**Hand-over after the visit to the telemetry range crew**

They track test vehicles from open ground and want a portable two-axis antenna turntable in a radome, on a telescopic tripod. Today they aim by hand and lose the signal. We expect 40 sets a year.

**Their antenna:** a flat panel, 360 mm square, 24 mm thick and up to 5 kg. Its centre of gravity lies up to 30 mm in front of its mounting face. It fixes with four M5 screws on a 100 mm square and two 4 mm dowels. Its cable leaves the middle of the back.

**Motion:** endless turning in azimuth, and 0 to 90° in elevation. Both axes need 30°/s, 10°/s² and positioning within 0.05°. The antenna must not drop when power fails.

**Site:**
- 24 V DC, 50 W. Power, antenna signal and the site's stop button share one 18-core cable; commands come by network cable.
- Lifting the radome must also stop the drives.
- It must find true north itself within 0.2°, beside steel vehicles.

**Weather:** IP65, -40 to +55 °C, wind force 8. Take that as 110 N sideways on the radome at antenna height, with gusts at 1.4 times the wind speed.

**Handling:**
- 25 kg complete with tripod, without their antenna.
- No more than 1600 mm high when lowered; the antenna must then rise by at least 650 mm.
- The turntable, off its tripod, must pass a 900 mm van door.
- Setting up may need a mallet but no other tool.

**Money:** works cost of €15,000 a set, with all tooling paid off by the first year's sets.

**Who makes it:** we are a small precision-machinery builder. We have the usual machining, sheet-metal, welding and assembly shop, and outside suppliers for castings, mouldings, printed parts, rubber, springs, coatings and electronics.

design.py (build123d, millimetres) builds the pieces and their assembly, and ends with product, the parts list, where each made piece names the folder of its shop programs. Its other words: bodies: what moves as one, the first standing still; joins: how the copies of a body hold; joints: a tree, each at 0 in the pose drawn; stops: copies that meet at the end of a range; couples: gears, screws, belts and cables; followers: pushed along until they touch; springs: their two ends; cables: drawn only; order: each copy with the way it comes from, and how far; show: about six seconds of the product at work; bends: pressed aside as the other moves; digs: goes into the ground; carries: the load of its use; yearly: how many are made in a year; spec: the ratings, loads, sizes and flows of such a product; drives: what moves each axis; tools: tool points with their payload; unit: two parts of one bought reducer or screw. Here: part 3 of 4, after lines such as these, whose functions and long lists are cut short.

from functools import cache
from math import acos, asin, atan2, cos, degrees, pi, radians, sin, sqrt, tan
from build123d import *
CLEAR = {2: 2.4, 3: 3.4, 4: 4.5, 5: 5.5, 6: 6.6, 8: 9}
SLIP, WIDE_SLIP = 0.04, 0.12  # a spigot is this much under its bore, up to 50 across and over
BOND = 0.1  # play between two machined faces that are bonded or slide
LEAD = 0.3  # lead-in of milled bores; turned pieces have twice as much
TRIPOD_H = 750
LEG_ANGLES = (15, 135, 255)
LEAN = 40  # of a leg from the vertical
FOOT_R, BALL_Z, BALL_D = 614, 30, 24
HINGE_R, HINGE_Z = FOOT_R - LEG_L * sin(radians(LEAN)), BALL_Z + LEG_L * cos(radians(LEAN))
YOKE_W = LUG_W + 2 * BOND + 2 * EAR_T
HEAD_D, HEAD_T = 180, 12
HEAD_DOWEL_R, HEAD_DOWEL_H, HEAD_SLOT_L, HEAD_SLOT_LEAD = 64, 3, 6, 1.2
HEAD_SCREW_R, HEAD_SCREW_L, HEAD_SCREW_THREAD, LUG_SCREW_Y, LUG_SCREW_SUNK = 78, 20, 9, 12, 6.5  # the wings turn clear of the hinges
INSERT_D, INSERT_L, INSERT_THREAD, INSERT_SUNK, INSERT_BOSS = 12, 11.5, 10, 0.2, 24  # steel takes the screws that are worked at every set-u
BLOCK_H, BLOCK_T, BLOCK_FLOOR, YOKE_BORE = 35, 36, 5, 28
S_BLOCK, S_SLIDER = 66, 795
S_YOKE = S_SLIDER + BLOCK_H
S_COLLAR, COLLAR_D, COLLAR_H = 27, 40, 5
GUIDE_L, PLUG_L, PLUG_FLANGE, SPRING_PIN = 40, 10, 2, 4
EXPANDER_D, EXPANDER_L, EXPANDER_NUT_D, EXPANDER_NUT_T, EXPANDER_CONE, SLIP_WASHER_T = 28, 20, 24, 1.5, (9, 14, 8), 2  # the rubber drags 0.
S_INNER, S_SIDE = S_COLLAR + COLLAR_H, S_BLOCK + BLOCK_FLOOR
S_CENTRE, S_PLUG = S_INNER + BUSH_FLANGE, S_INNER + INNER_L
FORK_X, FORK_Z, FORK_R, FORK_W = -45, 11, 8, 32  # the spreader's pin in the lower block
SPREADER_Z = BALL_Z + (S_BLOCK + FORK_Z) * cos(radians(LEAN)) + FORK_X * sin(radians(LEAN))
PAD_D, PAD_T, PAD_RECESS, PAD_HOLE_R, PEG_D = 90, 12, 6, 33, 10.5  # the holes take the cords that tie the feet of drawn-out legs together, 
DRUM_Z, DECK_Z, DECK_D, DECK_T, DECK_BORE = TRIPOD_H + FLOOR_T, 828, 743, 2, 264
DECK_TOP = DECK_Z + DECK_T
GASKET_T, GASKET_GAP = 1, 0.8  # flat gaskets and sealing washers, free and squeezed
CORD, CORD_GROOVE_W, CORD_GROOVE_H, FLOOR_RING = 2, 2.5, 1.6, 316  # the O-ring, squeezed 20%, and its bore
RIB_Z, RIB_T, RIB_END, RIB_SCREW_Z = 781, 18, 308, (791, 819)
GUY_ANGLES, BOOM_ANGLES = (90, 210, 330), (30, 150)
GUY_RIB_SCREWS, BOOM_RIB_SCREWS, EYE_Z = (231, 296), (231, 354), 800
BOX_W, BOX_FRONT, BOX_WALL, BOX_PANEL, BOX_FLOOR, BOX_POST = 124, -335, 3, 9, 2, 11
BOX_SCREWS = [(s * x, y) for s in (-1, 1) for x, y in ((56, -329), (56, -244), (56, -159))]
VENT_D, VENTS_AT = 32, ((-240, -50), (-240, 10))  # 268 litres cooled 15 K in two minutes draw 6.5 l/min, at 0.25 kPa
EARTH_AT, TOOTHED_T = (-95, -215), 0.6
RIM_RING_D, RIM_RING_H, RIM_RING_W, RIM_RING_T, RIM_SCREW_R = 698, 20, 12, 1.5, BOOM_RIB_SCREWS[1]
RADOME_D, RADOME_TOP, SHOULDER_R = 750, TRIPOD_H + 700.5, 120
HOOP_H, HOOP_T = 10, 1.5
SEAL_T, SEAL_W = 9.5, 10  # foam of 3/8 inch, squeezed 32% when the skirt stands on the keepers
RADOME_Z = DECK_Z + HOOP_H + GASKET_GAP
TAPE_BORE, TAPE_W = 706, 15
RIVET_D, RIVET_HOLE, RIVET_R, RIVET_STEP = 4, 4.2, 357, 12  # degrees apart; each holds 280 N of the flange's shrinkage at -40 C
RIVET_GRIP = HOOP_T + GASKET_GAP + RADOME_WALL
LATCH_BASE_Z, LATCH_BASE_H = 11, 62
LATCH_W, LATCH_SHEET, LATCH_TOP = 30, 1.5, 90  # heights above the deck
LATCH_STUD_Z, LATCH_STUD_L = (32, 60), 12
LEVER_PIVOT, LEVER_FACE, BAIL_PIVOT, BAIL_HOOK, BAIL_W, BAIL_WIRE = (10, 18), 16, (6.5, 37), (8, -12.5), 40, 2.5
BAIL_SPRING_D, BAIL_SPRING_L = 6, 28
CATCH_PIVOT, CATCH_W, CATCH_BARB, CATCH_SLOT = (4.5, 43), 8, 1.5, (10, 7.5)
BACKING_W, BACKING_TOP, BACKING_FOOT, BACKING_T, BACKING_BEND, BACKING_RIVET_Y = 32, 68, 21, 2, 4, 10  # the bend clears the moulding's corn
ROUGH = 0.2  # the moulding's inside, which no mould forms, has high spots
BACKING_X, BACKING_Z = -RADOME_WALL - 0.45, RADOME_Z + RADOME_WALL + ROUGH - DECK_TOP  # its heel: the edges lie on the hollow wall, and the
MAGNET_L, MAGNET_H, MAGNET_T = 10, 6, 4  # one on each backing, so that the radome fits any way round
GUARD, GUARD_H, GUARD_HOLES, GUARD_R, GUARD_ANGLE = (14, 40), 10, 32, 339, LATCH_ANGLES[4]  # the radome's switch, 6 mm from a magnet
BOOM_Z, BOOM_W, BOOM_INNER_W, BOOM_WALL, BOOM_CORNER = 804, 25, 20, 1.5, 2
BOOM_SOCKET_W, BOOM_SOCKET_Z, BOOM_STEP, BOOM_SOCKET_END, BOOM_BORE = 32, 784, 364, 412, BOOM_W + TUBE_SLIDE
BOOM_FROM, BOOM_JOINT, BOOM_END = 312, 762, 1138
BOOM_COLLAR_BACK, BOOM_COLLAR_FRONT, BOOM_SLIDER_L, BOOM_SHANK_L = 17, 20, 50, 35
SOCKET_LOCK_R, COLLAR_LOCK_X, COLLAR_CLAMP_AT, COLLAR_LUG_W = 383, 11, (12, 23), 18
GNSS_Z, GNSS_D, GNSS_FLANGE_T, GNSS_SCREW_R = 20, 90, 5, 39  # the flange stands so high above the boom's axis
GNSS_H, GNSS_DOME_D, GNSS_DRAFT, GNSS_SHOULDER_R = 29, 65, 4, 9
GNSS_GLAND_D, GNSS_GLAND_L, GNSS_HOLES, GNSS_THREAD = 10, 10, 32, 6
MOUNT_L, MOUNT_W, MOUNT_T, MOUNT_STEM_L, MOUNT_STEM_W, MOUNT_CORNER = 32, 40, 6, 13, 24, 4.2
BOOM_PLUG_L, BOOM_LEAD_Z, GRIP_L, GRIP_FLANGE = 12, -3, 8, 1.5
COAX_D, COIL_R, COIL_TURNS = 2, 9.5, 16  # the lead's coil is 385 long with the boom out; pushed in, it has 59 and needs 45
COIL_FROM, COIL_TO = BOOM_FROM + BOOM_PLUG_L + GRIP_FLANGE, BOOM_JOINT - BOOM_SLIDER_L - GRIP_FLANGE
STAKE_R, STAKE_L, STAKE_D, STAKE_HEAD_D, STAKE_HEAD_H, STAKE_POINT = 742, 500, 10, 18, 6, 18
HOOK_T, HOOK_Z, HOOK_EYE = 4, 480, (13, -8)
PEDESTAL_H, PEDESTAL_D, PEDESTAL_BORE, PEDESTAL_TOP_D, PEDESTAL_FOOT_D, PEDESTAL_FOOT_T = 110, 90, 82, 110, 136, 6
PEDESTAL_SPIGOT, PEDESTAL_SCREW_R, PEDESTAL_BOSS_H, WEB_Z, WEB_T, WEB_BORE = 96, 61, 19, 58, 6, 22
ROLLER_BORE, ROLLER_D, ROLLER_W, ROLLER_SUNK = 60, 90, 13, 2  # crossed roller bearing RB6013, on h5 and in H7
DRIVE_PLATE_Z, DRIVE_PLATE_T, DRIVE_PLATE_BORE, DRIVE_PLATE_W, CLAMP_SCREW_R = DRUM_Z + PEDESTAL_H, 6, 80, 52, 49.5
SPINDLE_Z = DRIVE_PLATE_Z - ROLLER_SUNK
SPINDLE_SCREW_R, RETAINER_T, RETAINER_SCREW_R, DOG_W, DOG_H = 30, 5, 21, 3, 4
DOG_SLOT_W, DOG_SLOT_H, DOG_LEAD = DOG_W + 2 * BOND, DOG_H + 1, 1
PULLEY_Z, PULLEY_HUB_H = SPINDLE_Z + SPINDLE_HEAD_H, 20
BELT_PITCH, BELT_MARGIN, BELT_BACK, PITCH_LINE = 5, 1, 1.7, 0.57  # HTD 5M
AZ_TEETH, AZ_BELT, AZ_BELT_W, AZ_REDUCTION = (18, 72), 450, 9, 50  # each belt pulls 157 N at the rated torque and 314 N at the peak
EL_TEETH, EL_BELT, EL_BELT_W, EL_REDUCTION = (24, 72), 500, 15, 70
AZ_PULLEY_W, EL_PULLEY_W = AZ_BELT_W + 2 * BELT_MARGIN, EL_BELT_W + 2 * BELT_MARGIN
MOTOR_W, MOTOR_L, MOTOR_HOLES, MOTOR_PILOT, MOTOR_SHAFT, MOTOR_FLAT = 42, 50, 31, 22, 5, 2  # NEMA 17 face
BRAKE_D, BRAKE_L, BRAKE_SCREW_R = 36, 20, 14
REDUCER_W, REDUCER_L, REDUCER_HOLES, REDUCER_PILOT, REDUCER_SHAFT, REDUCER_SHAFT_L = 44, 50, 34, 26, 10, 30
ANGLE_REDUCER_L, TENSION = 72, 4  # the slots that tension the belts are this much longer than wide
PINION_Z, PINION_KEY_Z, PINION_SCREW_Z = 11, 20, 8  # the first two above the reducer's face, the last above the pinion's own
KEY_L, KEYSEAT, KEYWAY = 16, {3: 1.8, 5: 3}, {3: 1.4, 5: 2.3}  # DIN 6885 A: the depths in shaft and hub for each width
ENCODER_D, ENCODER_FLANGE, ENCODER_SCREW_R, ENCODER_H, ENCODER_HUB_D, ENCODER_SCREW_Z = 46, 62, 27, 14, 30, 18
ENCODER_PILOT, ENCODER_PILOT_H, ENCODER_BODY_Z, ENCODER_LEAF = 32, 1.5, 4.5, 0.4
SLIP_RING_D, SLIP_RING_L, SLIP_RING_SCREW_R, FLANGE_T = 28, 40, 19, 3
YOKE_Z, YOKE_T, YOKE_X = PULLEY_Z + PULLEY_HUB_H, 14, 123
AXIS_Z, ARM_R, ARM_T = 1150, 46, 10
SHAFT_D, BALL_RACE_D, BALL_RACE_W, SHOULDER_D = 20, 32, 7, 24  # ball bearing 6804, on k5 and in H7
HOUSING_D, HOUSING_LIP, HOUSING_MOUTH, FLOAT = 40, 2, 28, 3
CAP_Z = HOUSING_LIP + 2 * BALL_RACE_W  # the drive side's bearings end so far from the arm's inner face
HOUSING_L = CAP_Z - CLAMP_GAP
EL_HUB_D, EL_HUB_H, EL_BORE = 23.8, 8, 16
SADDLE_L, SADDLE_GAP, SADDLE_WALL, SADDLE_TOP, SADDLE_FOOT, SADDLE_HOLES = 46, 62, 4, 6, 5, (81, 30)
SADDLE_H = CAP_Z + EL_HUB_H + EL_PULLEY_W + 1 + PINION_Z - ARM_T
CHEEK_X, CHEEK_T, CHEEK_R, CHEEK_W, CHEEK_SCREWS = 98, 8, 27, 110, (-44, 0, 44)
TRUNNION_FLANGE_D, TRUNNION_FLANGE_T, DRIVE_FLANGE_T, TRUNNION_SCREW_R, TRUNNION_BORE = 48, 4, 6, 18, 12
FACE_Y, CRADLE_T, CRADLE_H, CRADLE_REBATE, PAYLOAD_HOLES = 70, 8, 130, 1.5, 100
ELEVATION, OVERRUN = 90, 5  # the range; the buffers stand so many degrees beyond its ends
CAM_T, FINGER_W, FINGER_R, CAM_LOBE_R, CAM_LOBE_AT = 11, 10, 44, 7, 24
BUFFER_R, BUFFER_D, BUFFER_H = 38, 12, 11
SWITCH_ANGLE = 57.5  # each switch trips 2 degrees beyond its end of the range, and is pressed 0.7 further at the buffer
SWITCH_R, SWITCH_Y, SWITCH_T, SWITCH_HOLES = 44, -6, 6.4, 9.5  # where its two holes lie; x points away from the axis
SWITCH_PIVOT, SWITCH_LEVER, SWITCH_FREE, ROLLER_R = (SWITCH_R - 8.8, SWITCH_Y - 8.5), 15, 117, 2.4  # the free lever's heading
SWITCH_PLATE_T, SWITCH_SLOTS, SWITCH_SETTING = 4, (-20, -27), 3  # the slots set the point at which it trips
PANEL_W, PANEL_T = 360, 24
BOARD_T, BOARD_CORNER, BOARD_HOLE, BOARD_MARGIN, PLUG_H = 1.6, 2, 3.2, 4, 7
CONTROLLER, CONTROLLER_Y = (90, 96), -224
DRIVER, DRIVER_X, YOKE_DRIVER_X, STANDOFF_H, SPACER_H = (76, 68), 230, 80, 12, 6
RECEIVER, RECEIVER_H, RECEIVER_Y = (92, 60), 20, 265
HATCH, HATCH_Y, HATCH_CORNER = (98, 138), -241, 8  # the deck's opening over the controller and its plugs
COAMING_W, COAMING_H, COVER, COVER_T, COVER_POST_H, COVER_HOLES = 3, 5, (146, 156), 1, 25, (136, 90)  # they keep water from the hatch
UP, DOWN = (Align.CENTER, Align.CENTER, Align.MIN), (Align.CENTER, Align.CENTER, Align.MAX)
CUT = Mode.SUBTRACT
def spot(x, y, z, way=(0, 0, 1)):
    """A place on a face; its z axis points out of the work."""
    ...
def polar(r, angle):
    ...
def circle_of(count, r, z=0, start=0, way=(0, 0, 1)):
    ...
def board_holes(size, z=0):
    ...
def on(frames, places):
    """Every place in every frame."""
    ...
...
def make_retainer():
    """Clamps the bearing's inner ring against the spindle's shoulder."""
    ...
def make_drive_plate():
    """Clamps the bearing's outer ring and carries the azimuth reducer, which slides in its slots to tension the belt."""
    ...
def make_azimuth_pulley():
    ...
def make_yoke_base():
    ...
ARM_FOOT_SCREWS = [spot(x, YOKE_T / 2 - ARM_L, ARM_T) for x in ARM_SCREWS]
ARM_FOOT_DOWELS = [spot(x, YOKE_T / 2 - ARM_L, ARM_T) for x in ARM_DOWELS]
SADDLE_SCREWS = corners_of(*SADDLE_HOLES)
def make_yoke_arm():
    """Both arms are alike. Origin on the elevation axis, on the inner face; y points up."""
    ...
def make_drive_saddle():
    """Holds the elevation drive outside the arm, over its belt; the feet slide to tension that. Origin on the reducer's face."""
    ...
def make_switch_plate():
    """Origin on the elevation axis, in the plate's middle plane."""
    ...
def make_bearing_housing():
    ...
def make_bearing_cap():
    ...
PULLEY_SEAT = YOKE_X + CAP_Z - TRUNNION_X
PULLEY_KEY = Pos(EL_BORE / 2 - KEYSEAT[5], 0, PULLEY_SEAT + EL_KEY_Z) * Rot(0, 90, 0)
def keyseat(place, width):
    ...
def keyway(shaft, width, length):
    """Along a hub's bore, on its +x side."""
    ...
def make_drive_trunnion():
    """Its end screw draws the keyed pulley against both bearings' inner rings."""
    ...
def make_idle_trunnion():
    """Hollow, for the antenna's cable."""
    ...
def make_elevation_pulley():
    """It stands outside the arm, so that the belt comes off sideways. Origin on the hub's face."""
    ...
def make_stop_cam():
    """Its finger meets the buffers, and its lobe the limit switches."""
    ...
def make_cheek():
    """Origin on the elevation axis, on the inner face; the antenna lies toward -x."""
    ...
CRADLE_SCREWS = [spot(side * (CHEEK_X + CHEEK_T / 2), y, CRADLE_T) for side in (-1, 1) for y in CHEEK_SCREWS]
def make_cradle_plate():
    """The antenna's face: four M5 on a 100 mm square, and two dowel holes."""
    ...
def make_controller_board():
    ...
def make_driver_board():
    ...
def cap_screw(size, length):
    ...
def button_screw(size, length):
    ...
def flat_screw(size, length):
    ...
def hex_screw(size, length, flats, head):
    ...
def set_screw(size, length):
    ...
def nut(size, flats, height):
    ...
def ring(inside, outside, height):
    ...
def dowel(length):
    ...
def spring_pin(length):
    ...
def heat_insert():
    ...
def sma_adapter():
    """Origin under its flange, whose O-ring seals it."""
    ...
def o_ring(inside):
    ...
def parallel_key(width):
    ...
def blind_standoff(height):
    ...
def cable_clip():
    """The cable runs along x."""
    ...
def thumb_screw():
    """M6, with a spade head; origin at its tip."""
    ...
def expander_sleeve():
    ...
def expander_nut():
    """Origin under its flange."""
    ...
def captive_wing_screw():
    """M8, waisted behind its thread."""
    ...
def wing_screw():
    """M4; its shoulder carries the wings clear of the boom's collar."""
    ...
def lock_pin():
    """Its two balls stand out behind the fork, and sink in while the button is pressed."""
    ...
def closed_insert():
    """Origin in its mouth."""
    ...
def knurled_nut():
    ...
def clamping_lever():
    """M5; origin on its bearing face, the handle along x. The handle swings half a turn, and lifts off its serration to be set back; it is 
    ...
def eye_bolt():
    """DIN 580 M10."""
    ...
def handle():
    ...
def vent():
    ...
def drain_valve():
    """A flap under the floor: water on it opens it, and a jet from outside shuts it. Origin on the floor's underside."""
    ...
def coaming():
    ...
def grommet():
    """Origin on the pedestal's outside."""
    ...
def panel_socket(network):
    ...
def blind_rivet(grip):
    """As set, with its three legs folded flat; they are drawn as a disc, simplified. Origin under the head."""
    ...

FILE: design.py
@cache
def magnet():
    """It stands on edge, so that its poles point along the rim, as the switch's reeds do."""
    with BuildPart() as block:
        Box(MAGNET_L, MAGNET_T, MAGNET_H, align=UP)
    return block.part


@cache
def hoop_tape():
    blank = ring(TAPE_BORE, TAPE_BORE + 2 * TAPE_W, GASKET_T)
    with BuildPart() as tape:
        add(blank)
        drill(RIVETS, RIVET_D, GASKET_T)
    return tape.part


@cache
def guard_switch():
    with BuildPart() as case:
        with BuildSketch():
            RectangleRounded(*GUARD, 3)
        extrude(amount=BOARD_T)
        Box(GUARD[0], GUARD_HOLES - 10, GUARD_H, align=UP)
        drill(lifted(GUARD_SCREWS, BOARD_T), BOARD_HOLE, BOARD_T)
    return case.part


@cache
def latch_base():
    """Origin on its pad, at the deck's height; x points outward. Two studs are welded to its back."""
    with BuildPart() as base:
        with BuildSketch(Plane.YZ):
            with Locations((0, LATCH_BASE_Z)):
                RectangleRounded(LATCH_W, LATCH_BASE_H, 3, align=(Align.CENTER, Align.MIN))
        extrude(amount=LATCH_SHEET)
        for (x, z), half, ear, pin, length in ((LEVER_PIVOT, 13, 4, 2, LATCH_W + 1), (CATCH_PIVOT, CATCH_W / 2 + BOND + LATCH_SHEET, 2.5, 1, CATCH_W + 4)):
            with BuildSketch(Plane.XZ.offset(half), Plane.XZ.offset(LATCH_SHEET - half)):
                with Locations((x, z)):
                    Circle(ear)
                    Rectangle(x, 2 * ear, align=(Align.MAX, Align.CENTER))
            extrude(amount=-LATCH_SHEET)
            with Locations(spot(x, 0, z, (0, 1, 0))):
                Cylinder(pin, length)
        with Locations(*LATCH_STUDS):
            Cylinder(2, LATCH_STUD_L, align=DOWN)
    return base.part


@cache
def latch_catch():
    """Origin on its pivot. Its own spring snaps the barb over the edge of the lever's slot; a thumb lifts it."""
    barb = LEVER_FACE - CATCH_PIVOT[0] + 2 * BOND
    with BuildPart() as catch:
        with BuildSketch(Plane.XZ):
            Polygon((0, -2), (barb - 4, 1.2), (barb, 1.2), (barb, 1 - CATCH_BARB), (barb + 4, 2.5), (barb + 4, 4), (barb, 4), (0, 2), align=None)
            Circle(2.2)
            Circle(1.05, mode=CUT)
        extrude(amount=CATCH_W / 2, both=True)
    return catch.part


@cache
def latch_lever():
    web, (x, z) = LEVER_FACE, LEVER_PIVOT
    with BuildPart() as lever:
        with BuildSketch(Plane.XZ.offset(LATCH_W / 2), Plane.XZ.offset(LATCH_SHEET - LATCH_W / 2)):
            Polygon((x - 5, z), (x + 5, z), (web, z + 8), (web, 78), (LATCH_SHEET, 66), (LATCH_SHEET, 33), align=None)
            with Locations(LEVER_PIVOT):
                Circle(5)
        extrude(amount=-LATCH_SHEET)
        with BuildSketch(Plane.YZ.offset(web)) as face:
            with Locations((0, z + 8)):
                Rectangle(LATCH_W, LATCH_TOP - z - 8, align=(Align.CENTER, Align.MIN))
            fillet(corners(face, lambda _, high: high > LATCH_TOP - 1), 11)
            with Locations((0, CATCH_PIVOT[1] + 1)):
                RectangleRounded(*CATCH_SLOT, 1, align=(Align.CENTER, Align.MIN), mode=CUT)
        extrude(amount=-LATCH_SHEET)
        for pivot, d in ((LEVER_PIVOT, 4.1), (BAIL_PIVOT, BAIL_WIRE + 0.1)):
            drill([spot(pivot[0], LATCH_W / 2, pivot[1], (0, 1, 0))], d, LATCH_W)
    return lever.part


@cache
def latch_bail():
    """Spring wire that pulls through a coil spring on each side; it is drawn as one loop."""
    top, hook = (Vector(p[0], 0, p[1]) for p in (BAIL_PIVOT, BAIL_HOOK))
    plane = Plane((top + hook) / 2, x_dir=(0, 1, 0), z_dir=Vector(0, 1, 0).cross(top - hook))
    with BuildSketch(plane) as loop:
        RectangleRounded(BAIL_W, (top - hook).length, 3.5)
    path = loop.sketch.wire()
    with BuildPart() as bail:
        with BuildSketch(Plane(path @ 0, z_dir=path % 0)):
            Circle(BAIL_WIRE / 2)
        sweep(path=path)
    return bail.part


@cache
def lead_grip():
    """Split, so that it closes on the lead as it is pressed home. Origin under its flange."""
    r = SLIDER_BORE / 2
    with BuildPart() as grip:
        turn((COAX_D / 2, -GRIP_L), (r, -GRIP_L, C), (r, 0), (r + 1, 0), (r + 1, GRIP_FLANGE), (COAX_D / 2, GRIP_FLANGE, C))
    return grip.part


@cache
def lead_coil():
    """The coiled length of an antenna's lead, drawn out along z from grip to grip; x points down."""
    span, held = COIL_TO - COIL_FROM, GRIP_L + GRIP_FLANGE
    pitch = span / (COIL_TURNS + 2)
    with BuildLine() as path:
        coil = Helix(pitch, COIL_TURNS * pitch, COIL_R, (0, 0, pitch), mode=Mode.PRIVATE)
        root = Line((-BOOM_LEAD_Z, 0, -held), (-BOOM_LEAD_Z, 0, 0))
        Spline(root @ 1, coil @ 0, tangents=(root % 1, coil % 0))
        for k in range(1, COIL_TURNS + 1):
            Helix(pitch, pitch, COIL_R, (0, 0, k * pitch))
        Spline(coil @ 1, (0, 0, span), tangents=(coil % 1, root % 1))
        Line((0, 0, span), (0, 0, span + held))
    with BuildPart() as lead:
        with BuildSketch(Plane(root @ 0)):
            Circle(COAX_D / 2)
        sweep(path=path.wire())
    return lead.part


@cache
def gnss_antenna():
    """Origin under its flange. Four screws close its case; the lead leaves by a gland between its two tapped holes."""
    dome, gland, case_screw = GNSS_DOME_D / 2, GNSS_GLAND_D / 2, button_screw(4, 4)
    with BuildPart() as antenna:
        turn((0, -GNSS_GLAND_L), (gland, -GNSS_GLAND_L, 1), (gland, 0), (GNSS_D / 2, 0, 1), (GNSS_D / 2, GNSS_FLANGE_T, 1), (dome, GNSS_FLANGE_T),
             (dome - (GNSS_H - GNSS_FLANGE_T) * tan(radians(GNSS_DRAFT)), GNSS_H), (0, GNSS_H))
        fillet(antenna.edges().filter_by(GeomType.CIRCLE).sort_by(Axis.Z)[-1], GNSS_SHOULDER_R)
        with Locations(*circle_of(4, GNSS_SCREW_R, GNSS_FLANGE_T, 45)):
            add(case_screw)
        drill(GNSS_SCREWS, 3, GNSS_THREAD)
    return antenna.part


@cache
def receiver():
    with BuildPart() as case:
        with BuildSketch():
            RectangleRounded(*RECEIVER, 3)
        extrude(amount=BOARD_T)
        with BuildSketch():
            RectangleRounded(RECEIVER[0] - 20, RECEIVER[1], 3)
        extrude(amount=RECEIVER_H)
        with Locations(spot(0, 0, RECEIVER_H / 2, (1, 0, 0))):
            Cylinder(3.2, RECEIVER[0])
        drill(board_holes(RECEIVER, BOARD_T), BOARD_HOLE, BOARD_T)
    return case.part


@cache
def panel_antenna():
    """The customer's load."""
    with BuildPart() as panel:
        with BuildSketch():
            RectangleRounded(PANEL_W, PANEL_W, 30)
        extrude(amount=PANEL_T)
        chamfer(panel.faces().sort_by(Axis.Z)[-1].edges(), 6)
        Cylinder(6, 14, align=DOWN)
        drill(lifted(PAYLOAD_SCREWS, PANEL_T), CLEAR[5], PANEL_T)
        drill(lifted(PAYLOAD_SCREWS, PANEL_T), 10, PANEL_T - CRADLE_T)
    return panel.part

# ================================================================ drive units
def frame_section(width):
    with BuildSketch(mode=Mode.PRIVATE) as square:
        Rectangle(width, width)
        chamfer(square.vertices(), 2.5)
    return square.sketch


@cache
def motor_stator():
    """Origin on the mounting face; the shaft points up."""
    with BuildPart() as stator:
        extrude(frame_section(MOTOR_W), -MOTOR_L)
        Cylinder(MOTOR_PILOT / 2 - SLIP, 2, align=UP)
        turn((0, 2), (0, -MOTOR_L), (2.55, -MOTOR_L), (2.55, -42.2), (11.3, -42.2), (11.3, -7.8), (2.55, -7.8), (2.55, 2), mode=CUT)
        drill(lifted(MOTOR_SCREWS, -MOTOR_L), CLEAR[3], MOTOR_L)
        drill(lifted(BRAKE_SCREWS, -MOTOR_L), 3, 7)
    return stator.part


@cache
def motor_rotor():
    r = MOTOR_SHAFT / 2
    with BuildPart() as rotor:
        turn((0, -MOTOR_L - 8), (r, -MOTOR_L - 8, LEAD), (r, -42), (11, -42), (11, -8), (r, -8), (r, 14, LEAD), (0, 14))
        with Locations((MOTOR_FLAT, 0, 2.5), (MOTOR_FLAT, 0, -MOTOR_L - 12.5)):
            Box(2, MOTOR_SHAFT, 12, align=(Align.MIN, Align.CENTER, Align.MIN), mode=CUT)
    return rotor.part


@cache
def brake_body():
    """Origin on the motor's back."""
    with BuildPart() as body:
        turn((5, 0), (5, -1.9), (11, -1.9), (11, -5.1), (5, -5.1), (5, -BRAKE_L), (BRAKE_D / 2, -BRAKE_L, 1), (BRAKE_D / 2, 0))
        drill(lifted(BRAKE_SCREWS, -BRAKE_L), CLEAR[3], BRAKE_L)
    return body.part


@cache
def brake_disc():
    with BuildPart() as disc:
        turn((MOTOR_SHAFT / 2, -1), (MOTOR_SHAFT / 2, -8), (4.9, -8), (4.9, -5), (10.8, -5), (10.8, -2), (4.9, -2), (4.9, -1))
        with Locations((MOTOR_FLAT, 0, -8)):
            Box(1, MOTOR_SHAFT, 7, align=(Align.MIN, Align.CENTER, Align.MIN))
    return disc.part


INLINE_INPUT = Pos(0, 0, -REDUCER_L)
ANGLE_INPUT = Pos(0, -ANGLE_REDUCER_L, -REDUCER_W / 2) * Rot(-90, 0, 0)
CARRIER_R, CARRIER_Z = 15, (-28, -12)


@cache
def reducer_case(angled):
    """Origin on the mounting face; the output points up. The motor sits at the input's place."""
    seat, reach = (ANGLE_INPUT, ANGLE_REDUCER_L - CARRIER_R) if angled else (INLINE_INPUT, REDUCER_L + CARRIER_Z[0])
    with BuildPart() as case:
        extrude(frame_section(REDUCER_W), -REDUCER_W if angled else -10)
        Cylinder(REDUCER_PILOT / 2, 2, align=UP)
        extrude(frame_section(MOTOR_W).moved(seat), 10)
        with Locations(seat):
            Cylinder(MOTOR_W / 2 - 0.5, REDUCER_L, align=UP)
        turn((0, 2), (0, CARRIER_Z[0] - 0.1), (CARRIER_R + 0.1, CARRIER_Z[0] - 0.1), (CARRIER_R + 0.1, CARRIER_Z[1] + 0.1), (5.05, CARRIER_Z[1] + 0.1), (5.05, 2), mode=CUT)
        for d, depth in ((MOTOR_PILOT, 2.5), (14.1, 16.1), (8.1, reach + 1)):
            drill(flipped([seat]), d, depth)
        drill(REDUCER_SCREWS, 4, 9)
        drill(on(seat, MOTOR_SCREWS), 3, 8)
    return case.part


PINION_KEY = Pos(REDUCER_SHAFT / 2 - KEYSEAT[3], 0, PINION_KEY_Z) * Rot(0, 90, 0)


@cache
def reducer_output():
    r = REDUCER_SHAFT / 2
    with BuildPart() as output:
        turn((0, CARRIER_Z[0]), (CARRIER_R, CARRIER_Z[0]), (CARRIER_R, CARRIER_Z[1]), (r, CARRIER_Z[1]), (r, REDUCER_SHAFT_L, C), (0, REDUCER_SHAFT_L))
        keyseat(PINION_KEY, 3)
    return output.part


@cache
def reducer_input(angled):
    """The first pinion, pressed on the flat of the motor's shaft; origin on the motor's face."""
    reach = (ANGLE_REDUCER_L - CARRIER_R if angled else REDUCER_L + CARRIER_Z[0]) - 0.5
    with BuildPart() as hub:
        turn((MOTOR_SHAFT / 2, 3), (7, 3), (7, 16), (4, 16), (4, reach), (0, reach), (0, 14.5), (MOTOR_SHAFT / 2, 14.5))
        with Locations((MOTOR_FLAT, 0, 3)):
            Box(2, MOTOR_SHAFT, 12, align=(Align.MIN, Align.CENTER, Align.MIN))
    return hub.part


PINION_SCREW = spot(REDUCER_SHAFT / 2 - KEYSEAT[3] + 3 + 5, 0, PINION_SCREW_Z, (1, 0, 0))  # its tip bears on the key


@cache
def pinion(teeth, width):
    with BuildPart() as pulley:
        extrude(toothed(teeth), width + 2)
        with Locations((0, 0, 0), (0, 0, width + 1)):
            Cylinder(tip_r(teeth) + 2.5, 1, align=UP)
        Cylinder(REDUCER_SHAFT / 2, width + 2, align=UP, mode=CUT)
        keyway(REDUCER_SHAFT, 3, width + 2)
        drill(raised([PINION_SCREW], 10), 4, 17)
    return pulley.part


@cache
def belt(teeth, distance, width):
    """Its back; the teeth are left off."""
    small, large = map(tip_r, teeth)
    with BuildPart() as band:
        extrude(wrapped(large + BELT_BACK, small + BELT_BACK, distance), width)
        extrude(wrapped(large, small, distance), width, mode=CUT)
    return band.part


ENCODER_SET_SCREW = spot(ENCODER_HUB_D / 2 - SLIP / 2, 0, ENCODER_SCREW_Z, (1, 0, 0))


@cache
def encoder_stator():
    """The body rides on the rotor. Four leaf springs tie it to the flange against turning, and give way to run-out and end float."""
    pilot, flange, body = (ENCODER_PILOT - SLIP) / 2, ENCODER_FLANGE / 2, ENCODER_D / 2
    with BuildPart() as stator:
        turn((13.5, -ENCODER_PILOT_H), (pilot, -ENCODER_PILOT_H, LEAD), (pilot, 0), (flange, 0), (flange, FLANGE_T), (13.5, FLANGE_T))
        turn((12.05, ENCODER_BODY_Z), (body, ENCODER_BODY_Z), (body, ENCODER_H, 1), (12.05, ENCODER_H), (12.05, 8.2), (20.3, 8.2), (20.3, 5.8), (12.05, 5.8))
        with PolarLocations(flange - 1, 4):
            with Locations((0, 0, FLANGE_T)):
                Box(ENCODER_LEAF, 10, 3, align=(Align.MAX, Align.CENTER, Align.MIN))
            with Locations((0, 0, FLANGE_T + 3)):
                Box(flange - body + 1, 10, ENCODER_LEAF, align=(Align.MAX, Align.CENTER, Align.MAX))
        drill(lifted(ENCODER_SCREWS, FLANGE_T), CLEAR[4], FLANGE_T)
    return stator.part


@cache
def encoder_rotor():
    r, top = SHAFT_D / 2, ENCODER_SCREW_Z + 3
    with BuildPart() as rotor:
        turn((r, 0.5), (12, 0.5), (12, 6), (20, 6), (20, 8), (12, 8), (12, ENCODER_H + 0.5), (ENCODER_HUB_D / 2, ENCODER_H + 0.5), (ENCODER_HUB_D / 2, top), (r, top, LEAD))
        drill([ENCODER_SET_SCREW * Pos(0, 0, 1)], 3, 8)
    return rotor.part


SLIP_RING_STUB = 18


@cache
def slip_ring_stator():
    """Origin under the pedestal's web."""
    flange = SLIP_RING_SCREW_R + 5
    with BuildPart() as stator:
        turn((0, -SLIP_RING_L), (SLIP_RING_D / 2, -SLIP_RING_L, 1), (SLIP_RING_D / 2, -FLANGE_T), (flange, -FLANGE_T), (flange, 0), (WEB_BORE / 2 - SLIP, 0), (WEB_BORE / 2 - SLIP, 1),
             (6.05, 1), (6.05, -1.9), (9.2, -1.9), (9.2, -36.1), (0, -36.1))
        drill(lifted(SLIP_RING_SCREWS, -FLANGE_T), CLEAR[3], FLANGE_T)
    return stator.part


@cache
def slip_ring_rotor():
    with BuildPart() as rotor:
        turn((0, -36), (9, -36), (9, -2), (6, -2), (6, SLIP_RING_STUB, C), (0, SLIP_RING_STUB))
        with BuildSketch(Plane.YZ) as dog:
            with Locations((0, 2.5)):
                Rectangle(DOG_W, DOG_H, align=(Align.CENTER, Align.MIN))
            chamfer(dog.vertices().group_by(Axis.Y)[-1], DOG_LEAD)
        extrude(amount=(SHAFT_D - 1) / 2, both=True)
    return rotor.part


@cache
def switch_case():
    """A subminiature switch, 19.8 x 10.2 x 6.4; origin on the elevation axis, in its middle plane."""
    x, y = SWITCH_PIVOT
    with BuildPart() as case:
        with Locations((SWITCH_R - 2.2, SWITCH_Y, 0)):
            Box(10.2, 19.8, SWITCH_T)
        with Locations(*[(x, y, side * (SWITCH_T / 2 - 0.7)) for side in (-1, 1)]):
            Box(3.2, 2.8, 1.4)
        with Locations((x, y, 0)):
            Cylinder(0.6, SWITCH_T)
        drill([spot(SWITCH_R, hole, SWITCH_T / 2) for hole in SWITCH_HOLE_YS], CLEAR[2], SWITCH_T)
    return case.part


@cache
def switch_lever():
    """Origin on its pivot; the roller lies on +x."""
    with BuildPart() as lever:
        with BuildSketch():
            Rectangle(SWITCH_LEVER, 0.4, align=(Align.MIN, Align.CENTER))
            Circle(1.1)
            Circle(0.65, mode=CUT)
            with Locations((SWITCH_LEVER, 0)):
                Circle(ROLLER_R)
        extrude(amount=1.6, both=True)
    return lever.part


def pressed_heading():
    """Of the lever whose roller lies on the cam's lobe at elevation 0."""
    lobe = Vector(polar(CAM_LOBE_AT, ELEVATION / 2 - SWITCH_ANGLE)) - Vector(SWITCH_PIVOT)
    return degrees(atan2(lobe.Y, lobe.X) - acos((SWITCH_LEVER**2 + lobe.length**2 - (CAM_LOBE_R + ROLLER_R) ** 2) / (2 * SWITCH_LEVER * lobe.length)))


# ================================================================ where everything stands
HOME = Location()
LEGS = [Rot(0, 0, a) * Pos(FOOT_R, 0, BALL_Z) * Rot(0, -LEAN, 0) for a in LEG_ANGLES]
FEET = [Rot(0, 0, a) * Pos(FOOT_R, 0, 0) for a in LEG_ANGLES]
HINGES = lifted(LUG_SEATS, HINGE_Z)
HEAD, FLOOR, DECK, BOX = Pos(0, 0, TRIPOD_H - HEAD_T), Pos(0, 0, TRIPOD_H), Pos(0, 0, DECK_TOP), Pos(0, 0, RIB_Z)
BOOMS = [Rot(0, 0, a) * Pos(0, 0, BOOM_Z) for a in BOOM_ANGLES]
BOOM_JOINTS = on(BOOMS, Pos(BOOM_JOINT, 0, 0))
BOOM_TIPS = on(BOOMS, Pos(BOOM_END, 0, 0))
ANTENNAS = on(BOOM_TIPS, GNSS_SEAT)
GUYS = [Rot(0, 0, a) for a in GUY_ANGLES]
STAKES = on(GUYS, Pos(STAKE_R, 0, 0))
KEEPERS = on(DECK, LATCH_SEATS)
LATCHES = on(KEEPERS, Pos(GASKET_GAP, 0, 0))
PEDESTAL, SPINDLE = Pos(0, 0, DRUM_Z), Pos(0, 0, SPINDLE_Z)
SLIP_RING, AZ_ENCODER = Pos(0, 0, DRUM_Z + WEB_Z), Pos(0, 0, DRUM_Z + WEB_Z + WEB_T)
AZ_DRIVE = Pos(0, AZ_CENTRES, DRIVE_PLATE_Z)
AZ_MOTOR = AZ_DRIVE * INLINE_INPUT
YOKE_TOP = Pos(0, 0, YOKE_Z + YOKE_T)
DRIVE_SIDE, IDLE_SIDE = (Plane((0, 0, AXIS_Z), (0, s, 0), (s, 0, 0)).location for s in (-1, 1))
ARMS = on([DRIVE_SIDE, IDLE_SIDE], Pos(0, 0, YOKE_X))
CHEEKS = on([DRIVE_SIDE * Rot(0, 0, 180), IDLE_SIDE], Pos(0, 0, CHEEK_X))
TRUNNIONS = on(CHEEKS, Pos(0, 0, CHEEK_T))
CAP, EL_ENCODER = ARMS[0] * Pos(0, 0, CAP_Z), ARMS[1] * Pos(0, 0, HOUSING_L)
EL_PULLEY = TRUNNIONS[0] * Pos(0, 0, PULLEY_SEAT)
BALL_RACES = [ARMS[0] * Pos(0, 0, HOUSING_LIP + k * BALL_RACE_W) for k in (0, 1)] + [ARMS[1] * Pos(0, 0, HOUSING_LIP + FLOAT)]
EL_DRIVE = ARMS[0] * Pos(0, -EL_CENTRES, ARM_T + SADDLE_H) * Rot(0, 180, 0)
EL_MOTOR = EL_DRIVE * ANGLE_INPUT
BRAKE = EL_MOTOR * Pos(0, 0, -MOTOR_L)
OUTPUTS = on([AZ_DRIVE, EL_DRIVE], Rot(0, 0, 90))
PINIONS = raised(OUTPUTS, PINION_Z)
ENCODERS = [AZ_ENCODER, EL_ENCODER]
SWITCH_PLATES, SWITCHES = (on(ARMS[1] * Pos(0, 0, -depth), SWITCH_SEATS) for depth in (SWITCH_PLATE_T / 2, SWITCH_PLATE_T + SWITCH_T / 2))
SWITCH_HEADINGS = (SWITCH_FREE, pressed_heading())
SWITCH_LEVERS = [switch * Pos(*SWITCH_PIVOT, 0) * Rot(0, 0, heading) for switch, heading in zip(SWITCHES, SWITCH_HEADINGS)]
SOCKETS = raised(on(BOX, SOCKET_FACES), GASKET_GAP)
BAIL_WAY = (BAIL_HOOK[0] - BAIL_PIVOT[0], 0, BAIL_HOOK[1] - BAIL_PIVOT[1])
BAIL_SPRINGS = raised(on(LATCHES, [spot(BAIL_PIVOT[0], side * BAIL_W / 2, BAIL_PIVOT[1], BAIL_WAY) for side in (-1, 1)]), 4)
CATCHES = on(LATCHES, Pos(CATCH_PIVOT[0], 0, CATCH_PIVOT[1]))
BOOM_ROOTS, COILS = on(BOOMS, Pos(BOOM_FROM, 0, 0)), on(BOOMS, Plane((COIL_FROM, 0, 0), BELOW, (1, 0, 0)).location)
CRADLE = Plane((0, CRADLE_T - FACE_Y, AXIS_Z), (1, 0, 0), (0, -1, 0)).location
PANEL = CRADLE * Pos(0, 0, CRADLE_T)
CONTROLLER_AT = Pos(0, CONTROLLER_Y, RIB_Z + BOX_POST)
DRIVERS = [Pos(DRIVER_X, 0, DECK_Z + STANDOFF_H), YOKE_TOP * Pos(YOKE_DRIVER_X, 0, SPACER_H)]
RECEIVER_AT, GUARD_AT = lifted([Pos(0, RECEIVER_Y, 0), GUARD_SEAT], DECK_Z + STANDOFF_H)
GUARD_CLIP = DECK * GUARD_SEAT * Pos(-20, 70, 0) * Rot(0, 0, 115)
RUN_X, ARM_CLIP_Z, MOTOR_CLIP_Z = 170, 1038, 955  # where the cables run
DECK_CLIPS = [DECK * Pos(x, y, 0) * Rot(0, 0, heading) for x, y, heading in ((RUN_X, -85, 90), (-RUN_X, -60, 90), (-RUN_X, 60, 90), (RUN_X - 15, AZ_CENTRES, 0))]
ARM_CLIPS = [Plane(*p).location for p in (((YOKE_X, 0, ARM_CLIP_Z), (0, 0, 1), (-1, 0, 0)), ((YOKE_X + ARM_T, -21, ARM_CLIP_Z), (0, 0, 1), (1, 0, 0)),
                                          ((YOKE_X + ARM_T, 21, ARM_CLIP_Z), (0, 0, 1), (1, 0, 0)), ((-YOKE_X - ARM_T / 2, ARM_R, MOTOR_CLIP_Z), (1, 0, 0), (0, 1, 0)))]


# Each small part's places; the z axis is the way that it comes from.
AT = {
    "Lug dowel": lifted(on(LUG_SEATS, LUG_DOWELS), TRIPOD_H - HEAD_T - 8),
    "Lug screw": lifted(on(LUG_SEATS, LUG_SCREWS), TRIPOD_H - LUG_SCREW_SUNK),
    "Head dowel": lifted([HEAD_DOWEL], TRIPOD_H + HEAD_DOWEL_H - 12),
    "Head screw": on(HEAD, HEAD_SCREWS),
    "Head insert": raised(on(FLOOR, HEAD_SCREWS), -INSERT_SUNK),
    "Hinge bolt": on(HINGES, spot(0, YOKE_W / 2, 0, (0, 1, 0))),
    "Hinge nut": on(HINGES, spot(0, -YOKE_W / 2, 0, (0, -1, 0))),
    "Leg pin": on(LEGS, LEG_PINS),
    "Block screw": on(LEGS, Pos(0, 0, S_BLOCK) * BLOCK_SCREW),
    "Block nut": on(LEGS, Pos(0, 0, S_BLOCK) * BLOCK_NUT),
    "Expander screw": on(LEGS, spot(0, 0, S_PLUG - PLUG_L, BELOW)),
    "Expander washer": raised(LEGS, S_PLUG + PLUG_FLANGE),
    "Expander sleeve": raised(LEGS, S_PLUG + PLUG_FLANGE + SLIP_WASHER_T),
    "Expander nut": raised(LEGS, S_PLUG + PLUG_FLANGE + SLIP_WASHER_T + EXPANDER_L),
    "Foot screw": on(FEET, lifted(CONE_SCREWS, PAD_RECESS)),
    "Spreader pin": on(LEGS, spot(FORK_X, -FORK_W / 2, S_BLOCK + FORK_Z, (0, -1, 0))),
    "Drain valve": on(FLOOR, FLOOR_DRAINS) + on(BOX, BOX_DRAIN),
    "Drum bolt": raised(on(FLOOR, flipped(DRUM_SCREWS)), GASKET_GAP),
    "Rib screw": RIB_END_SCREWS,
    "Drum screw": on(DECK, DRUM_SCREWS),
    "Deck screw": on(DECK, RIB_TOP_SCREWS[:6] + [spot(*p, 0) for p in BOX_SCREWS] + raised(RIM_RIB_SCREWS, RIM_RING_T)),
    "Boom rib screw": on(DECK, RIB_TOP_SCREWS[6::2]),
    "Handle screw": on(DECK, on(HANDLE_SEATS, HANDLE_SCREWS)),
    "Keeper screw": raised(on(DECK, KEEPER_SCREWS), RIM_RING_T),
    "Eye bolt": on(GUYS, Plane((RIB_END, 0, EYE_Z), (0, 1, 0), (1, 0, 0)).location),
    "Socket screw": on(SOCKETS, lifted(SOCKET_SCREWS, 2.5)),
    "Standoff": lifted(DECK_STANDOFFS, DECK_Z),
    "Board screw": on([CONTROLLER_AT], board_holes(CONTROLLER, BOARD_T)) + on(DRIVERS[0], board_holes(DRIVER, BOARD_T)) + on(RECEIVER_AT, board_holes(RECEIVER, BOARD_T))
    + on(GUARD_AT, lifted(GUARD_SCREWS, BOARD_T)),
    "Cover post": lifted(COVER_POSTS, DECK_Z),
    "Cover screw": lifted(COVER_POSTS, DECK_Z + COVER_POST_H + COVER_T),
    "Vent": flipped(lifted(VENTS, DECK_Z - GASKET_GAP)),
    "Vent nut": on(DECK, VENTS),
    "Earth washer": [spot(*EARTH_AT, DECK_TOP)],
    "Earth stud": [spot(*EARTH_AT, DECK_TOP + TOOTHED_T)],
    "Earth nut": [spot(*EARTH_AT, DECK_Z - GASKET_GAP, BELOW)],
    "Earth terminal nut": [spot(*EARTH_AT, DECK_Z - GASKET_GAP - 4.7, BELOW)],  # it clamps the site's earth lead
    "Coaxial adapter": flipped(lifted(ADAPTERS, DECK_Z)),
    "Adapter nut": on(DECK, ADAPTERS),
    "Boom stop pin": on(BOOMS, BOOM_STOP),
    "Socket pin": on(BOOMS, SOCKET_PINS),
    "Thumb screw": on(BOOMS, Pos(SOCKET_LOCK_R, 0, -BOOM_W / 2) * Rot(180, 0, 0)) + on(BOOM_JOINTS, Pos(COLLAR_LOCK_X, 0, -BOOM_INNER_W / 2) * Rot(180, 0, 0)),
    "Collar insert": on(BOOM_JOINTS, spot(COLLAR_LOCK_X, 0, COLLAR_BOSS_Z, BELOW)),
    "Boom clamp screw": on(BOOM_JOINTS, BOOM_CLAMP_SCREW),
    "Boom clamp nut": on(BOOM_JOINTS, BOOM_CLAMP_NUT),
    "Mount screw": on(BOOM_TIPS, MOUNT_SCREW),
    "Antenna screw": on(ANTENNAS, raised(GNSS_SCREWS, MOUNT_T)),
    "Lead grip": on(BOOM_ROOTS, PLUG_GRIP) + on(BOOM_JOINTS, spot(-BOOM_SLIDER_L, 0, 0, (-1, 0, 0))),
    "Latch nut": flipped(raised(on(KEEPERS, LATCH_STUDS), BACKING_X - BACKING_T)),
    "Hoop rivet": lifted(HOOP_RIVETS, DECK_Z + HOOP_H - HOOP_T),
    "Backing rivet": lifted(BACKING_RIVETS, DECK_Z + HOOP_H - HOOP_T),
    "Radome magnet": on(KEEPERS, Pos(RIVET_R - RADOME_D / 2, 0, BACKING_Z + BACKING_T)),
    "Pedestal screw": on(PEDESTAL, lifted(PEDESTAL_SCREWS, PEDESTAL_FOOT_T)),
    "Grommet": on(PEDESTAL, PORT_FACES[3:5]),
    "Slip ring screw": on(SLIP_RING, lifted(SLIP_RING_SCREWS, -FLANGE_T)),
    "Azimuth encoder screw": on(AZ_ENCODER, lifted(ENCODER_SCREWS, FLANGE_T)),
    "Encoder set screw": on(ENCODERS, ENCODER_SET_SCREW),
    "Retainer screw": on(SPINDLE, lifted(RETAINER_SCREWS, -ROLLER_W - RETAINER_T)),
    "Clamp screw": lifted(CLAMP_SCREWS, DRIVE_PLATE_Z + DRIVE_PLATE_T),
    "Reducer screw": on([AZ_DRIVE * Pos(0, 0, DRIVE_PLATE_T), EL_DRIVE * Pos(0, 0, SADDLE_TOP)], REDUCER_SCREWS),
    "Saddle screw": flipped(on(EL_DRIVE * Pos(0, 0, SADDLE_H - SADDLE_FOOT), SADDLE_SCREWS)),
    "Motor screw": on([AZ_MOTOR, EL_MOTOR], lifted(MOTOR_SCREWS, -MOTOR_L)),
    "Brake screw": on(BRAKE, lifted(BRAKE_SCREWS, -BRAKE_L)),
    "Pinion key": on(OUTPUTS, PINION_KEY),
    "Pulley key": [TRUNNIONS[0] * PULLEY_KEY],
    "Pinion set screw": on(PINIONS, PINION_SCREW),
    "Spindle dowel": lifted([SPINDLE_DOWEL], PULLEY_Z - 6),
    "Spindle screw": on(YOKE_TOP, SPINDLE_SCREWS),
    "Arm dowel": raised(on(ARMS, ARM_FOOT_DOWELS), -ARM_T - 8),
    "Arm screw": on(ARMS, ARM_FOOT_SCREWS),
    "Housing screw": on([CAP, EL_ENCODER], lifted(ENCODER_SCREWS, FLANGE_T)),
    "Trunnion dowel": flipped(raised(on(CHEEKS[0], TRUNNION_DOWEL), CHEEK_T + DRIVE_FLANGE_T)),
    "Trunnion screw": flipped(on(CHEEKS[0], TRUNNION_SCREWS)),
    "Cam dowel": flipped(raised(on(CHEEKS[1], TRUNNION_DOWEL), 20)),
    "Cam screw": flipped(on(CHEEKS[1], TRUNNION_SCREWS)),
    "End washer": raised([EL_PULLEY], EL_HUB_H + EL_PULLEY_W),
    "End screw": raised([EL_PULLEY], EL_HUB_H + EL_PULLEY_W + 2),
    "Cradle screw": on(CRADLE, CRADLE_SCREWS),
    "Payload screw": on(PANEL, lifted(PAYLOAD_SCREWS, CRADLE_T)),
    "Buffer": on(ARMS[1], BUFFER_SEATS),
    "Buffer screw": raised(on(ARMS[1], BUFFER_SEATS), BUFFER_H),
    "Switch screw": raised(on(ARMS[1], SWITCH_SCREWS), SWITCH_PLATE_T + SWITCH_T),
    "Switch plate screw": raised(on(ARMS[1], SWITCH_PLATE_SCREWS), SWITCH_PLATE_T),
    "Cable clip": DECK_CLIPS + ARM_CLIPS + [GUARD_CLIP],
    "Spacer": on(DRIVERS[1], board_holes(DRIVER, -SPACER_H)),
    "Spacer screw": on(DRIVERS[1], board_holes(DRIVER, BOARD_T)),
}
for washer, head in (("Drum washer", "Drum bolt"), ("Deck washer", "Earth nut"), ("Vent gasket", "Vent")):
    AT[washer] = raised(AT[head], -(GASKET_T + GASKET_GAP) / 2)

if __name__ == "__main__":
    assembly = Compound(children=[
        HEAD * make_tripod_head(),  # Tripod head-1
        *[p * make_hinge_lug() for p in HINGES],  # Hinge lug
        *[p * make_leg_yoke() for p in raised(LEGS, S_YOKE)],  # Leg yoke
        *[p * make_leg_slider() for p in raised(LEGS, S_SLIDER)],  # Leg slider
        *[p * make_leg_block() for p in raised(LEGS, S_BLOCK)],  # Leg block
        *[p * make_side_tube() for p in on(LEGS, lifted(TUBE_SEATS, S_SIDE))],  # Side tube
        *[p * make_centre_tube() for p in raised(LEGS, S_CENTRE)],  # Centre tube
        *[p * make_inner_tube() for p in raised(LEGS, S_INNER)],  # Inner tube
        *[p * make_leg_collar() for p in raised(LEGS, S_COLLAR)],  # Leg collar
        *[p * make_leg_bush() for p in raised(LEGS, S_INNER)],  # Leg bush

        *[p * make_guide_ring() for p in raised(LEGS, S_PLUG - GUIDE_L)],  # Guide ring
        *[p * make_leg_plug() for p in raised(LEGS, S_PLUG)],  # Leg plug
        *[p * make_ball_stud() for p in LEGS],  # Ball stud
        *[p * make_foot_pad() for p in FEET],  # Foot pad
        *[p * make_foot_sole() for p in FEET],  # Foot sole
        *[p * make_foot_cone() for p in raised(FEET, PAD_T)],  # Foot cone
        *[Rot(0, 0, a) * Pos(0, 0, SPREADER_Z) * make_spreader_arm() for a in LEG_ANGLES],  # Spreader arm
        FLOOR * make_bottom_plate(),  # Bottom plate-1
        Pos(0, 0, DRUM_Z) * make_drum(),  # Drum-1
        Pos(0, 0, DRUM_Z - CORD_GROOVE_H / 2) * o_ring(FLOOR_RING),  # Drum O-ring-1
        Pos(0, 0, DECK_Z) * make_deck(),  # Deck-1
        DECK * make_rim_ring(),  # Rim ring-1
        *[p * make_guy_rib() for p in raised(GUYS, RIB_Z)],  # Guy rib
        *[p * make_boom_rib() for p in BOOMS],  # Boom rib
        *[p * make_socket_floor() for p in BOOMS],  # Socket floor
        BOX * make_connector_box(),  # Connector box-1
        Pos(0, HATCH_Y, DECK_TOP) * coaming(),  # Coaming-1
        Pos(0, HATCH_Y, DECK_Z + COVER_POST_H) * make_hatch_cover(),  # Hatch cover-1
        *[p * make_socket_gasket() for p in raised(SOCKETS, -(GASKET_T + GASKET_GAP) / 2)],  # Socket gasket
        SOCKETS[0] * panel_socket(False),  # Supply socket-1
        SOCKETS[1] * panel_socket(True),  # Network socket-1
        *[p * handle() for p in lifted(HANDLE_SEATS, DECK_Z)],  # Handle
        *[p * make_keeper() for p in KEEPERS],  # Keeper
        DECK * ring(DECK_D - 2 * SEAL_W, DECK_D, SEAL_T),  # Rim seal-1
        Pos(0, 0, RADOME_Z) * make_radome(),  # Radome-1
        Pos(0, 0, RADOME_Z - (GASKET_T + GASKET_GAP) / 2) * hoop_tape(),  # Hoop tape-1
        Pos(0, 0, DECK_Z) * make_radome_hoop(),  # Radome hoop-1
        *[p * make_latch_pad() for p in on(KEEPERS, Plane.YZ.offset(GASKET_GAP - GASKET_T).location)],  # Latch pad
        *[p * make_latch_backing() for p in KEEPERS],  # Latch backing
        *[p * latch_base() for p in LATCHES],  # Latch base
        *[p * latch_lever() for p in LATCHES],  # Latch lever
        *[p * latch_bail() for p in LATCHES],  # Latch bail
        *[p * ring(BAIL_WIRE, BAIL_SPRING_D, BAIL_SPRING_L) for p in BAIL_SPRINGS],  # Latch spring
        *[p * latch_catch() for p in CATCHES],  # Latch catch
        GUARD_AT * guard_switch(),  # Radome switch-1
        *[p * make_outer_boom() for p in BOOM_ROOTS],  # Outer boom
        *[p * make_boom_plug() for p in BOOM_ROOTS],  # Boom plug
        *[p * lead_coil() for p in COILS],  # Coiled lead
        *[p * make_boom_collar() for p in BOOM_JOINTS],  # Boom collar
        *[p * make_inner_boom() for p in BOOM_JOINTS],  # Inner boom
        *[p * make_boom_slider() for p in BOOM_JOINTS],  # Boom slider
        *[p * make_antenna_mount() for p in BOOM_TIPS],  # Antenna mount
        *[p * gnss_antenna() for p in ANTENNAS],  # Satellite antenna
        *[p * make_stake() for p in STAKES],  # Stake
        *[p * make_stake_hook() for p in on(STAKES, Plane((-STAKE_D / 2, -HOOK_T / 2, HOOK_Z), (-1, 0, 0), (0, 1, 0)).location)],  # Stake hook
        PEDESTAL * make_pedestal(),  # Pedestal-1
        SPINDLE * Pos(0, 0, -ROLLER_W) * ring(75, ROLLER_D, ROLLER_W),  # Azimuth bearing outer-1
        SPINDLE * Pos(0, 0, -ROLLER_W) * ring(ROLLER_BORE, 74.9, ROLLER_W),  # Azimuth bearing inner-1
        SPINDLE * make_spindle(),  # Spindle-1
        SPINDLE * Pos(0, 0, -ROLLER_W - RETAINER_T) * make_retainer(),  # Retainer-1
        Pos(0, 0, DRIVE_PLATE_Z) * make_drive_plate(),  # Drive plate-1
        Pos(0, 0, PULLEY_Z) * make_azimuth_pulley(),  # Azimuth pulley-1
        Pos(0, 0, PULLEY_Z + BELT_MARGIN) * belt(AZ_TEETH, AZ_CENTRES, AZ_BELT_W),  # Azimuth belt-1
        PINIONS[0] * pinion(AZ_TEETH[0], AZ_PULLEY_W),  # Azimuth pinion-1
        AZ_DRIVE * reducer_case(False),  # Azimuth reducer case-1
        OUTPUTS[0] * reducer_output(),  # Azimuth reducer output-1
        AZ_MOTOR * reducer_input(False),  # Azimuth reducer input-1
        *[p * motor_stator() for p in (AZ_MOTOR, EL_MOTOR)],  # Motor stator
        *[p * motor_rotor() for p in (AZ_MOTOR, EL_MOTOR)],  # Motor rotor
        *[p * encoder_stator() for p in ENCODERS],  # Encoder stator
        *[p * encoder_rotor() for p in ENCODERS],  # Encoder rotor
        SLIP_RING * slip_ring_stator(),  # Slip ring stator-1
        SLIP_RING * slip_ring_rotor(),  # Slip ring rotor-1
        Pos(0, 0, YOKE_Z) * make_yoke_base(),  # Yoke base-1
        *[p * make_yoke_arm() for p in ARMS],  # Yoke arm
        EL_DRIVE * make_drive_saddle(),  # Drive saddle-1
        *[p * make_bearing_housing() for p in ARMS],  # Bearing housing
        CAP * make_bearing_cap(),  # Bearing cap-1
        *[p * ring(24.3, BALL_RACE_D, BALL_RACE_W) for p in BALL_RACES],  # Trunnion bearing outer
        *[p * ring(SHAFT_D, 23.8, BALL_RACE_W) for p in BALL_RACES],  # Trunnion bearing inner
        TRUNNIONS[0] * make_drive_trunnion(),  # Drive trunnion-1
        TRUNNIONS[1] * make_idle_trunnion(),  # Idle trunnion-1
        EL_PULLEY * make_elevation_pulley(),  # Elevation pulley-1
        TRUNNIONS[1] * Pos(0, 0, TRUNNION_FLANGE_T) * make_stop_cam(),  # Stop cam-1
        EL_PULLEY * Pos(0, 0, EL_HUB_H + BELT_MARGIN) * belt(EL_TEETH, EL_CENTRES, EL_BELT_W),  # Elevation belt-1
        PINIONS[1] * pinion(EL_TEETH[0], EL_PULLEY_W),  # Elevation pinion-1
        EL_DRIVE * reducer_case(True),  # Elevation reducer case-1
        OUTPUTS[1] * reducer_output(),  # Elevation reducer output-1
        EL_MOTOR * reducer_input(True),  # Elevation reducer input-1
        BRAKE * brake_body(),  # Brake body-1
        BRAKE * brake_disc(),  # Brake disc-1
        *[p * make_switch_plate() for p in SWITCH_PLATES],  # Switch plate
        *[p * switch_case() for p in SWITCHES],  # Limit switch case
        *[p * switch_lever() for p in SWITCH_LEVERS],  # Limit switch lever
        *[p * make_cheek() for p in CHEEKS],  # Cheek
        CRADLE * make_cradle_plate(),  # Cradle plate-1
        PANEL * panel_antenna(),  # Panel antenna-1
        CONTROLLER_AT * make_controller_board(),  # Controller board-1
        *[p * make_driver_board() for p in DRIVERS],  # Driver board
        RECEIVER_AT * receiver(),  # Heading receiver-1
        *[p * dowel(16) for p in AT["Lug dowel"]],  # Lug dowel
        *[p * cap_screw(6, 16) for p in AT["Lug screw"]],  # Lug screw
        *[p * dowel(12) for p in AT["Head dowel"]],  # Head dowel
        *[p * captive_wing_screw() for p in AT["Head screw"]],  # Head screw
        *[p * closed_insert() for p in AT["Head insert"]],  # Head insert
        *[p * cap_screw(8, 80) for p in AT["Hinge bolt"]],  # Hinge bolt
        *[p * nut(8, 13, 9.2) for p in AT["Hinge nut"]],  # Hinge nut
        *[p * spring_pin(BLOCK_T) for p in AT["Leg pin"]],  # Leg pin
        *[p * button_screw(5, 40) for p in AT["Block screw"]],  # Block screw
        *[p * clamping_lever() for p in AT["Block nut"]],  # Block nut
        *[p * hex_screw(6, 40, 10, 4) for p in AT["Expander screw"]],  # Expander screw
        *[p * ring(CLEAR[6], 22, SLIP_WASHER_T) for p in AT["Expander washer"]],  # Expander washer
        *[p * expander_sleeve() for p in AT["Expander sleeve"]],  # Expander sleeve
        *[p * expander_nut() for p in AT["Expander nut"]],  # Expander nut
        *[p * cap_screw(4, 14) for p in AT["Foot screw"]],  # Foot screw
        *[p * lock_pin() for p in AT["Spreader pin"]],  # Spreader pin
        *[p * drain_valve() for p in AT["Drain valve"]],  # Drain valve
        *[p * cap_screw(8, 25) for p in AT["Drum bolt"]],  # Drum bolt
        *[p * ring(8, 14, GASKET_T) for p in AT["Drum washer"]],  # Drum washer
        *[p * cap_screw(5, 14) for p in AT["Rib screw"]],  # Rib screw
        *[p * button_screw(5, 12) for p in AT["Drum screw"]],  # Drum screw
        *[p * button_screw(4, 10) for p in AT["Deck screw"]],  # Deck screw
        *[p * button_screw(4, 8) for p in AT["Boom rib screw"]],  # Boom rib screw
        *[p * button_screw(5, 12) for p in AT["Handle screw"]],  # Handle screw
        *[p * button_screw(4, 12) for p in AT["Keeper screw"]],  # Keeper screw
        *[p * ring(5, 10, GASKET_T) for p in AT["Deck washer"]],  # Deck washer
        *[p * eye_bolt() for p in AT["Eye bolt"]],  # Eye bolt
        *[p * button_screw(3, 8) for p in AT["Socket screw"]],  # Socket screw
        *[p * blind_standoff(STANDOFF_H) for p in AT["Standoff"]],  # Standoff
        *[p * blind_standoff(COVER_POST_H) for p in AT["Cover post"]],  # Cover post
        *[p * button_screw(3, 5) for p in AT["Cover screw"]],  # Cover screw
        *[p * button_screw(3, 6) for p in AT["Board screw"]],  # Board screw
        *[p * vent() for p in AT["Vent"]],  # Vent
        *[p * ring(VENT_D, VENT_D + 8, GASKET_T) for p in AT["Vent gasket"]],  # Vent gasket
        *[p * nut(VENT_D, 41, 7) for p in AT["Vent nut"]],  # Vent nut
        *[p * ring(5.3, 10, TOOTHED_T) for p in AT["Earth washer"]],  # Earth washer
        *[p * cap_screw(5, 16) for p in AT["Earth stud"]],  # Earth stud
        *[p * nut(5, 8, 4.7) for p in AT["Earth nut"]],  # Earth nut
        *[p * knurled_nut() for p in AT["Earth terminal nut"]],  # Earth terminal nut
        *[p * sma_adapter() for p in AT["Coaxial adapter"]],  # Coaxial adapter
        *[p * nut(6.35, 8, 2) for p in AT["Adapter nut"]],  # Adapter nut
        *[p * spring_pin(BOOM_SOCKET_W) for p in AT["Boom stop pin"]],  # Boom stop pin
        *[p * spring_pin(BOOM_SOCKET_W) for p in AT["Socket pin"]],  # Socket pin
        *[p * thumb_screw() for p in AT["Thumb screw"]],  # Thumb screw
        *[p * heat_insert() for p in AT["Collar insert"]],  # Collar insert
        *[p * wing_screw() for p in AT["Boom clamp screw"]],  # Boom clamp screw
        *[p * nut(4, 7, 5) for p in AT["Boom clamp nut"]],  # Boom clamp nut
        *[p * cap_screw(4, 6) for p in AT["Mount screw"]],  # Mount screw
        *[p * cap_screw(3, 10) for p in AT["Antenna screw"]],  # Antenna screw
        *[p * lead_grip() for p in AT["Lead grip"]],  # Lead grip
        *[p * blind_rivet(RIVET_GRIP) for p in AT["Hoop rivet"]],  # Hoop rivet
        *[p * blind_rivet(RIVET_GRIP + ROUGH + BACKING_T) for p in AT["Backing rivet"]],  # Backing rivet
        *[p * magnet() for p in AT["Radome magnet"]],  # Radome magnet
        *[p * nut(4, 7, 5) for p in AT["Latch nut"]],  # Latch nut
        *[p * cap_screw(5, 12) for p in AT["Pedestal screw"]],  # Pedestal screw
        *[p * grommet() for p in AT["Grommet"]],  # Grommet
        *[p * cap_screw(3, 8) for p in AT["Slip ring screw"]],  # Slip ring screw
        *[p * cap_screw(4, 8) for p in AT["Azimuth encoder screw"]],  # Azimuth encoder screw
        *[p * set_screw(3, 5) for p in AT["Encoder set screw"]],  # Encoder set screw
        *[p * cap_screw(4, 12) for p in AT["Retainer screw"]],  # Retainer screw
        *[p * cap_screw(4, 14) for p in AT["Clamp screw"]],  # Clamp screw
        *[p * cap_screw(4, 12) for p in AT["Reducer screw"]],  # Reducer screw
        *[p * cap_screw(3, 55) for p in AT["Motor screw"]],  # Motor screw
        *[p * cap_screw(3, 25) for p in AT["Brake screw"]],  # Brake screw
        *[p * cap_screw(4, 12) for p in AT["Saddle screw"]],  # Saddle screw
        *[p * parallel_key(3) for p in AT["Pinion key"]],  # Pinion key
        *[p * parallel_key(5) for p in AT["Pulley key"]],  # Pulley key
        *[p * set_screw(4, 5) for p in AT["Pinion set screw"]],  # Pinion set screw
        *[p * dowel(35) for p in AT["Spindle dowel"]],  # Spindle dowel
        *[p * cap_screw(4, 40) for p in AT["Spindle screw"]],  # Spindle screw
        *[p * dowel(16) for p in AT["Arm dowel"]],  # Arm dowel
        *[p * cap_screw(5, 20) for p in AT["Arm screw"]],  # Arm screw
        *[p * cap_screw(4, 16) for p in AT["Housing screw"]],  # Housing screw
        *[p * dowel(14) for p in AT["Trunnion dowel"]],  # Trunnion dowel
        *[p * cap_screw(4, 14) for p in AT["Trunnion screw"]],  # Trunnion screw
        *[p * dowel(20) for p in AT["Cam dowel"]],  # Cam dowel
        *[p * cap_screw(4, 20) for p in AT["Cam screw"]],  # Cam screw
        *[p * ring(6.6, 22, 2) for p in AT["End washer"]],  # End washer
        *[p * cap_screw(6, 12) for p in AT["End screw"]],  # End screw
        *[p * flat_screw(4, 16) for p in AT["Cradle screw"]],  # Cradle screw
        *[p * cap_screw(5, 16) for p in AT["Payload screw"]],  # Payload screw
        *[p * ring(5.1, BUFFER_D, BUFFER_H) for p in AT["Buffer"]],  # Buffer
        *[p * button_screw(5, 20) for p in AT["Buffer screw"]],  # Buffer screw
        *[p * cap_screw(2, 10) for p in AT["Switch screw"]],  # Switch screw
        *[p * cap_screw(3, 10) for p in AT["Switch plate screw"]],  # Switch plate screw
        *[p * cable_clip() for p in AT["Cable clip"]],  # Cable clip
        *[p * ring(3.2, 6, SPACER_H) for p in AT["Spacer"]],  # Spacer
        *[p * button_screw(3, 14) for p in AT["Spacer screw"]],  # Spacer screw
    ])


# ================================================================ the product
def copies(name, *numbers):
    """Some copies of a piece by number, or all copies of a small part."""
    return [f"{name}-{k}" for k in numbers or range(1, len(AT.get(name, [HOME])) + 1)]


def every(*names):
    return [copy for name in names for copy in copies(name)]
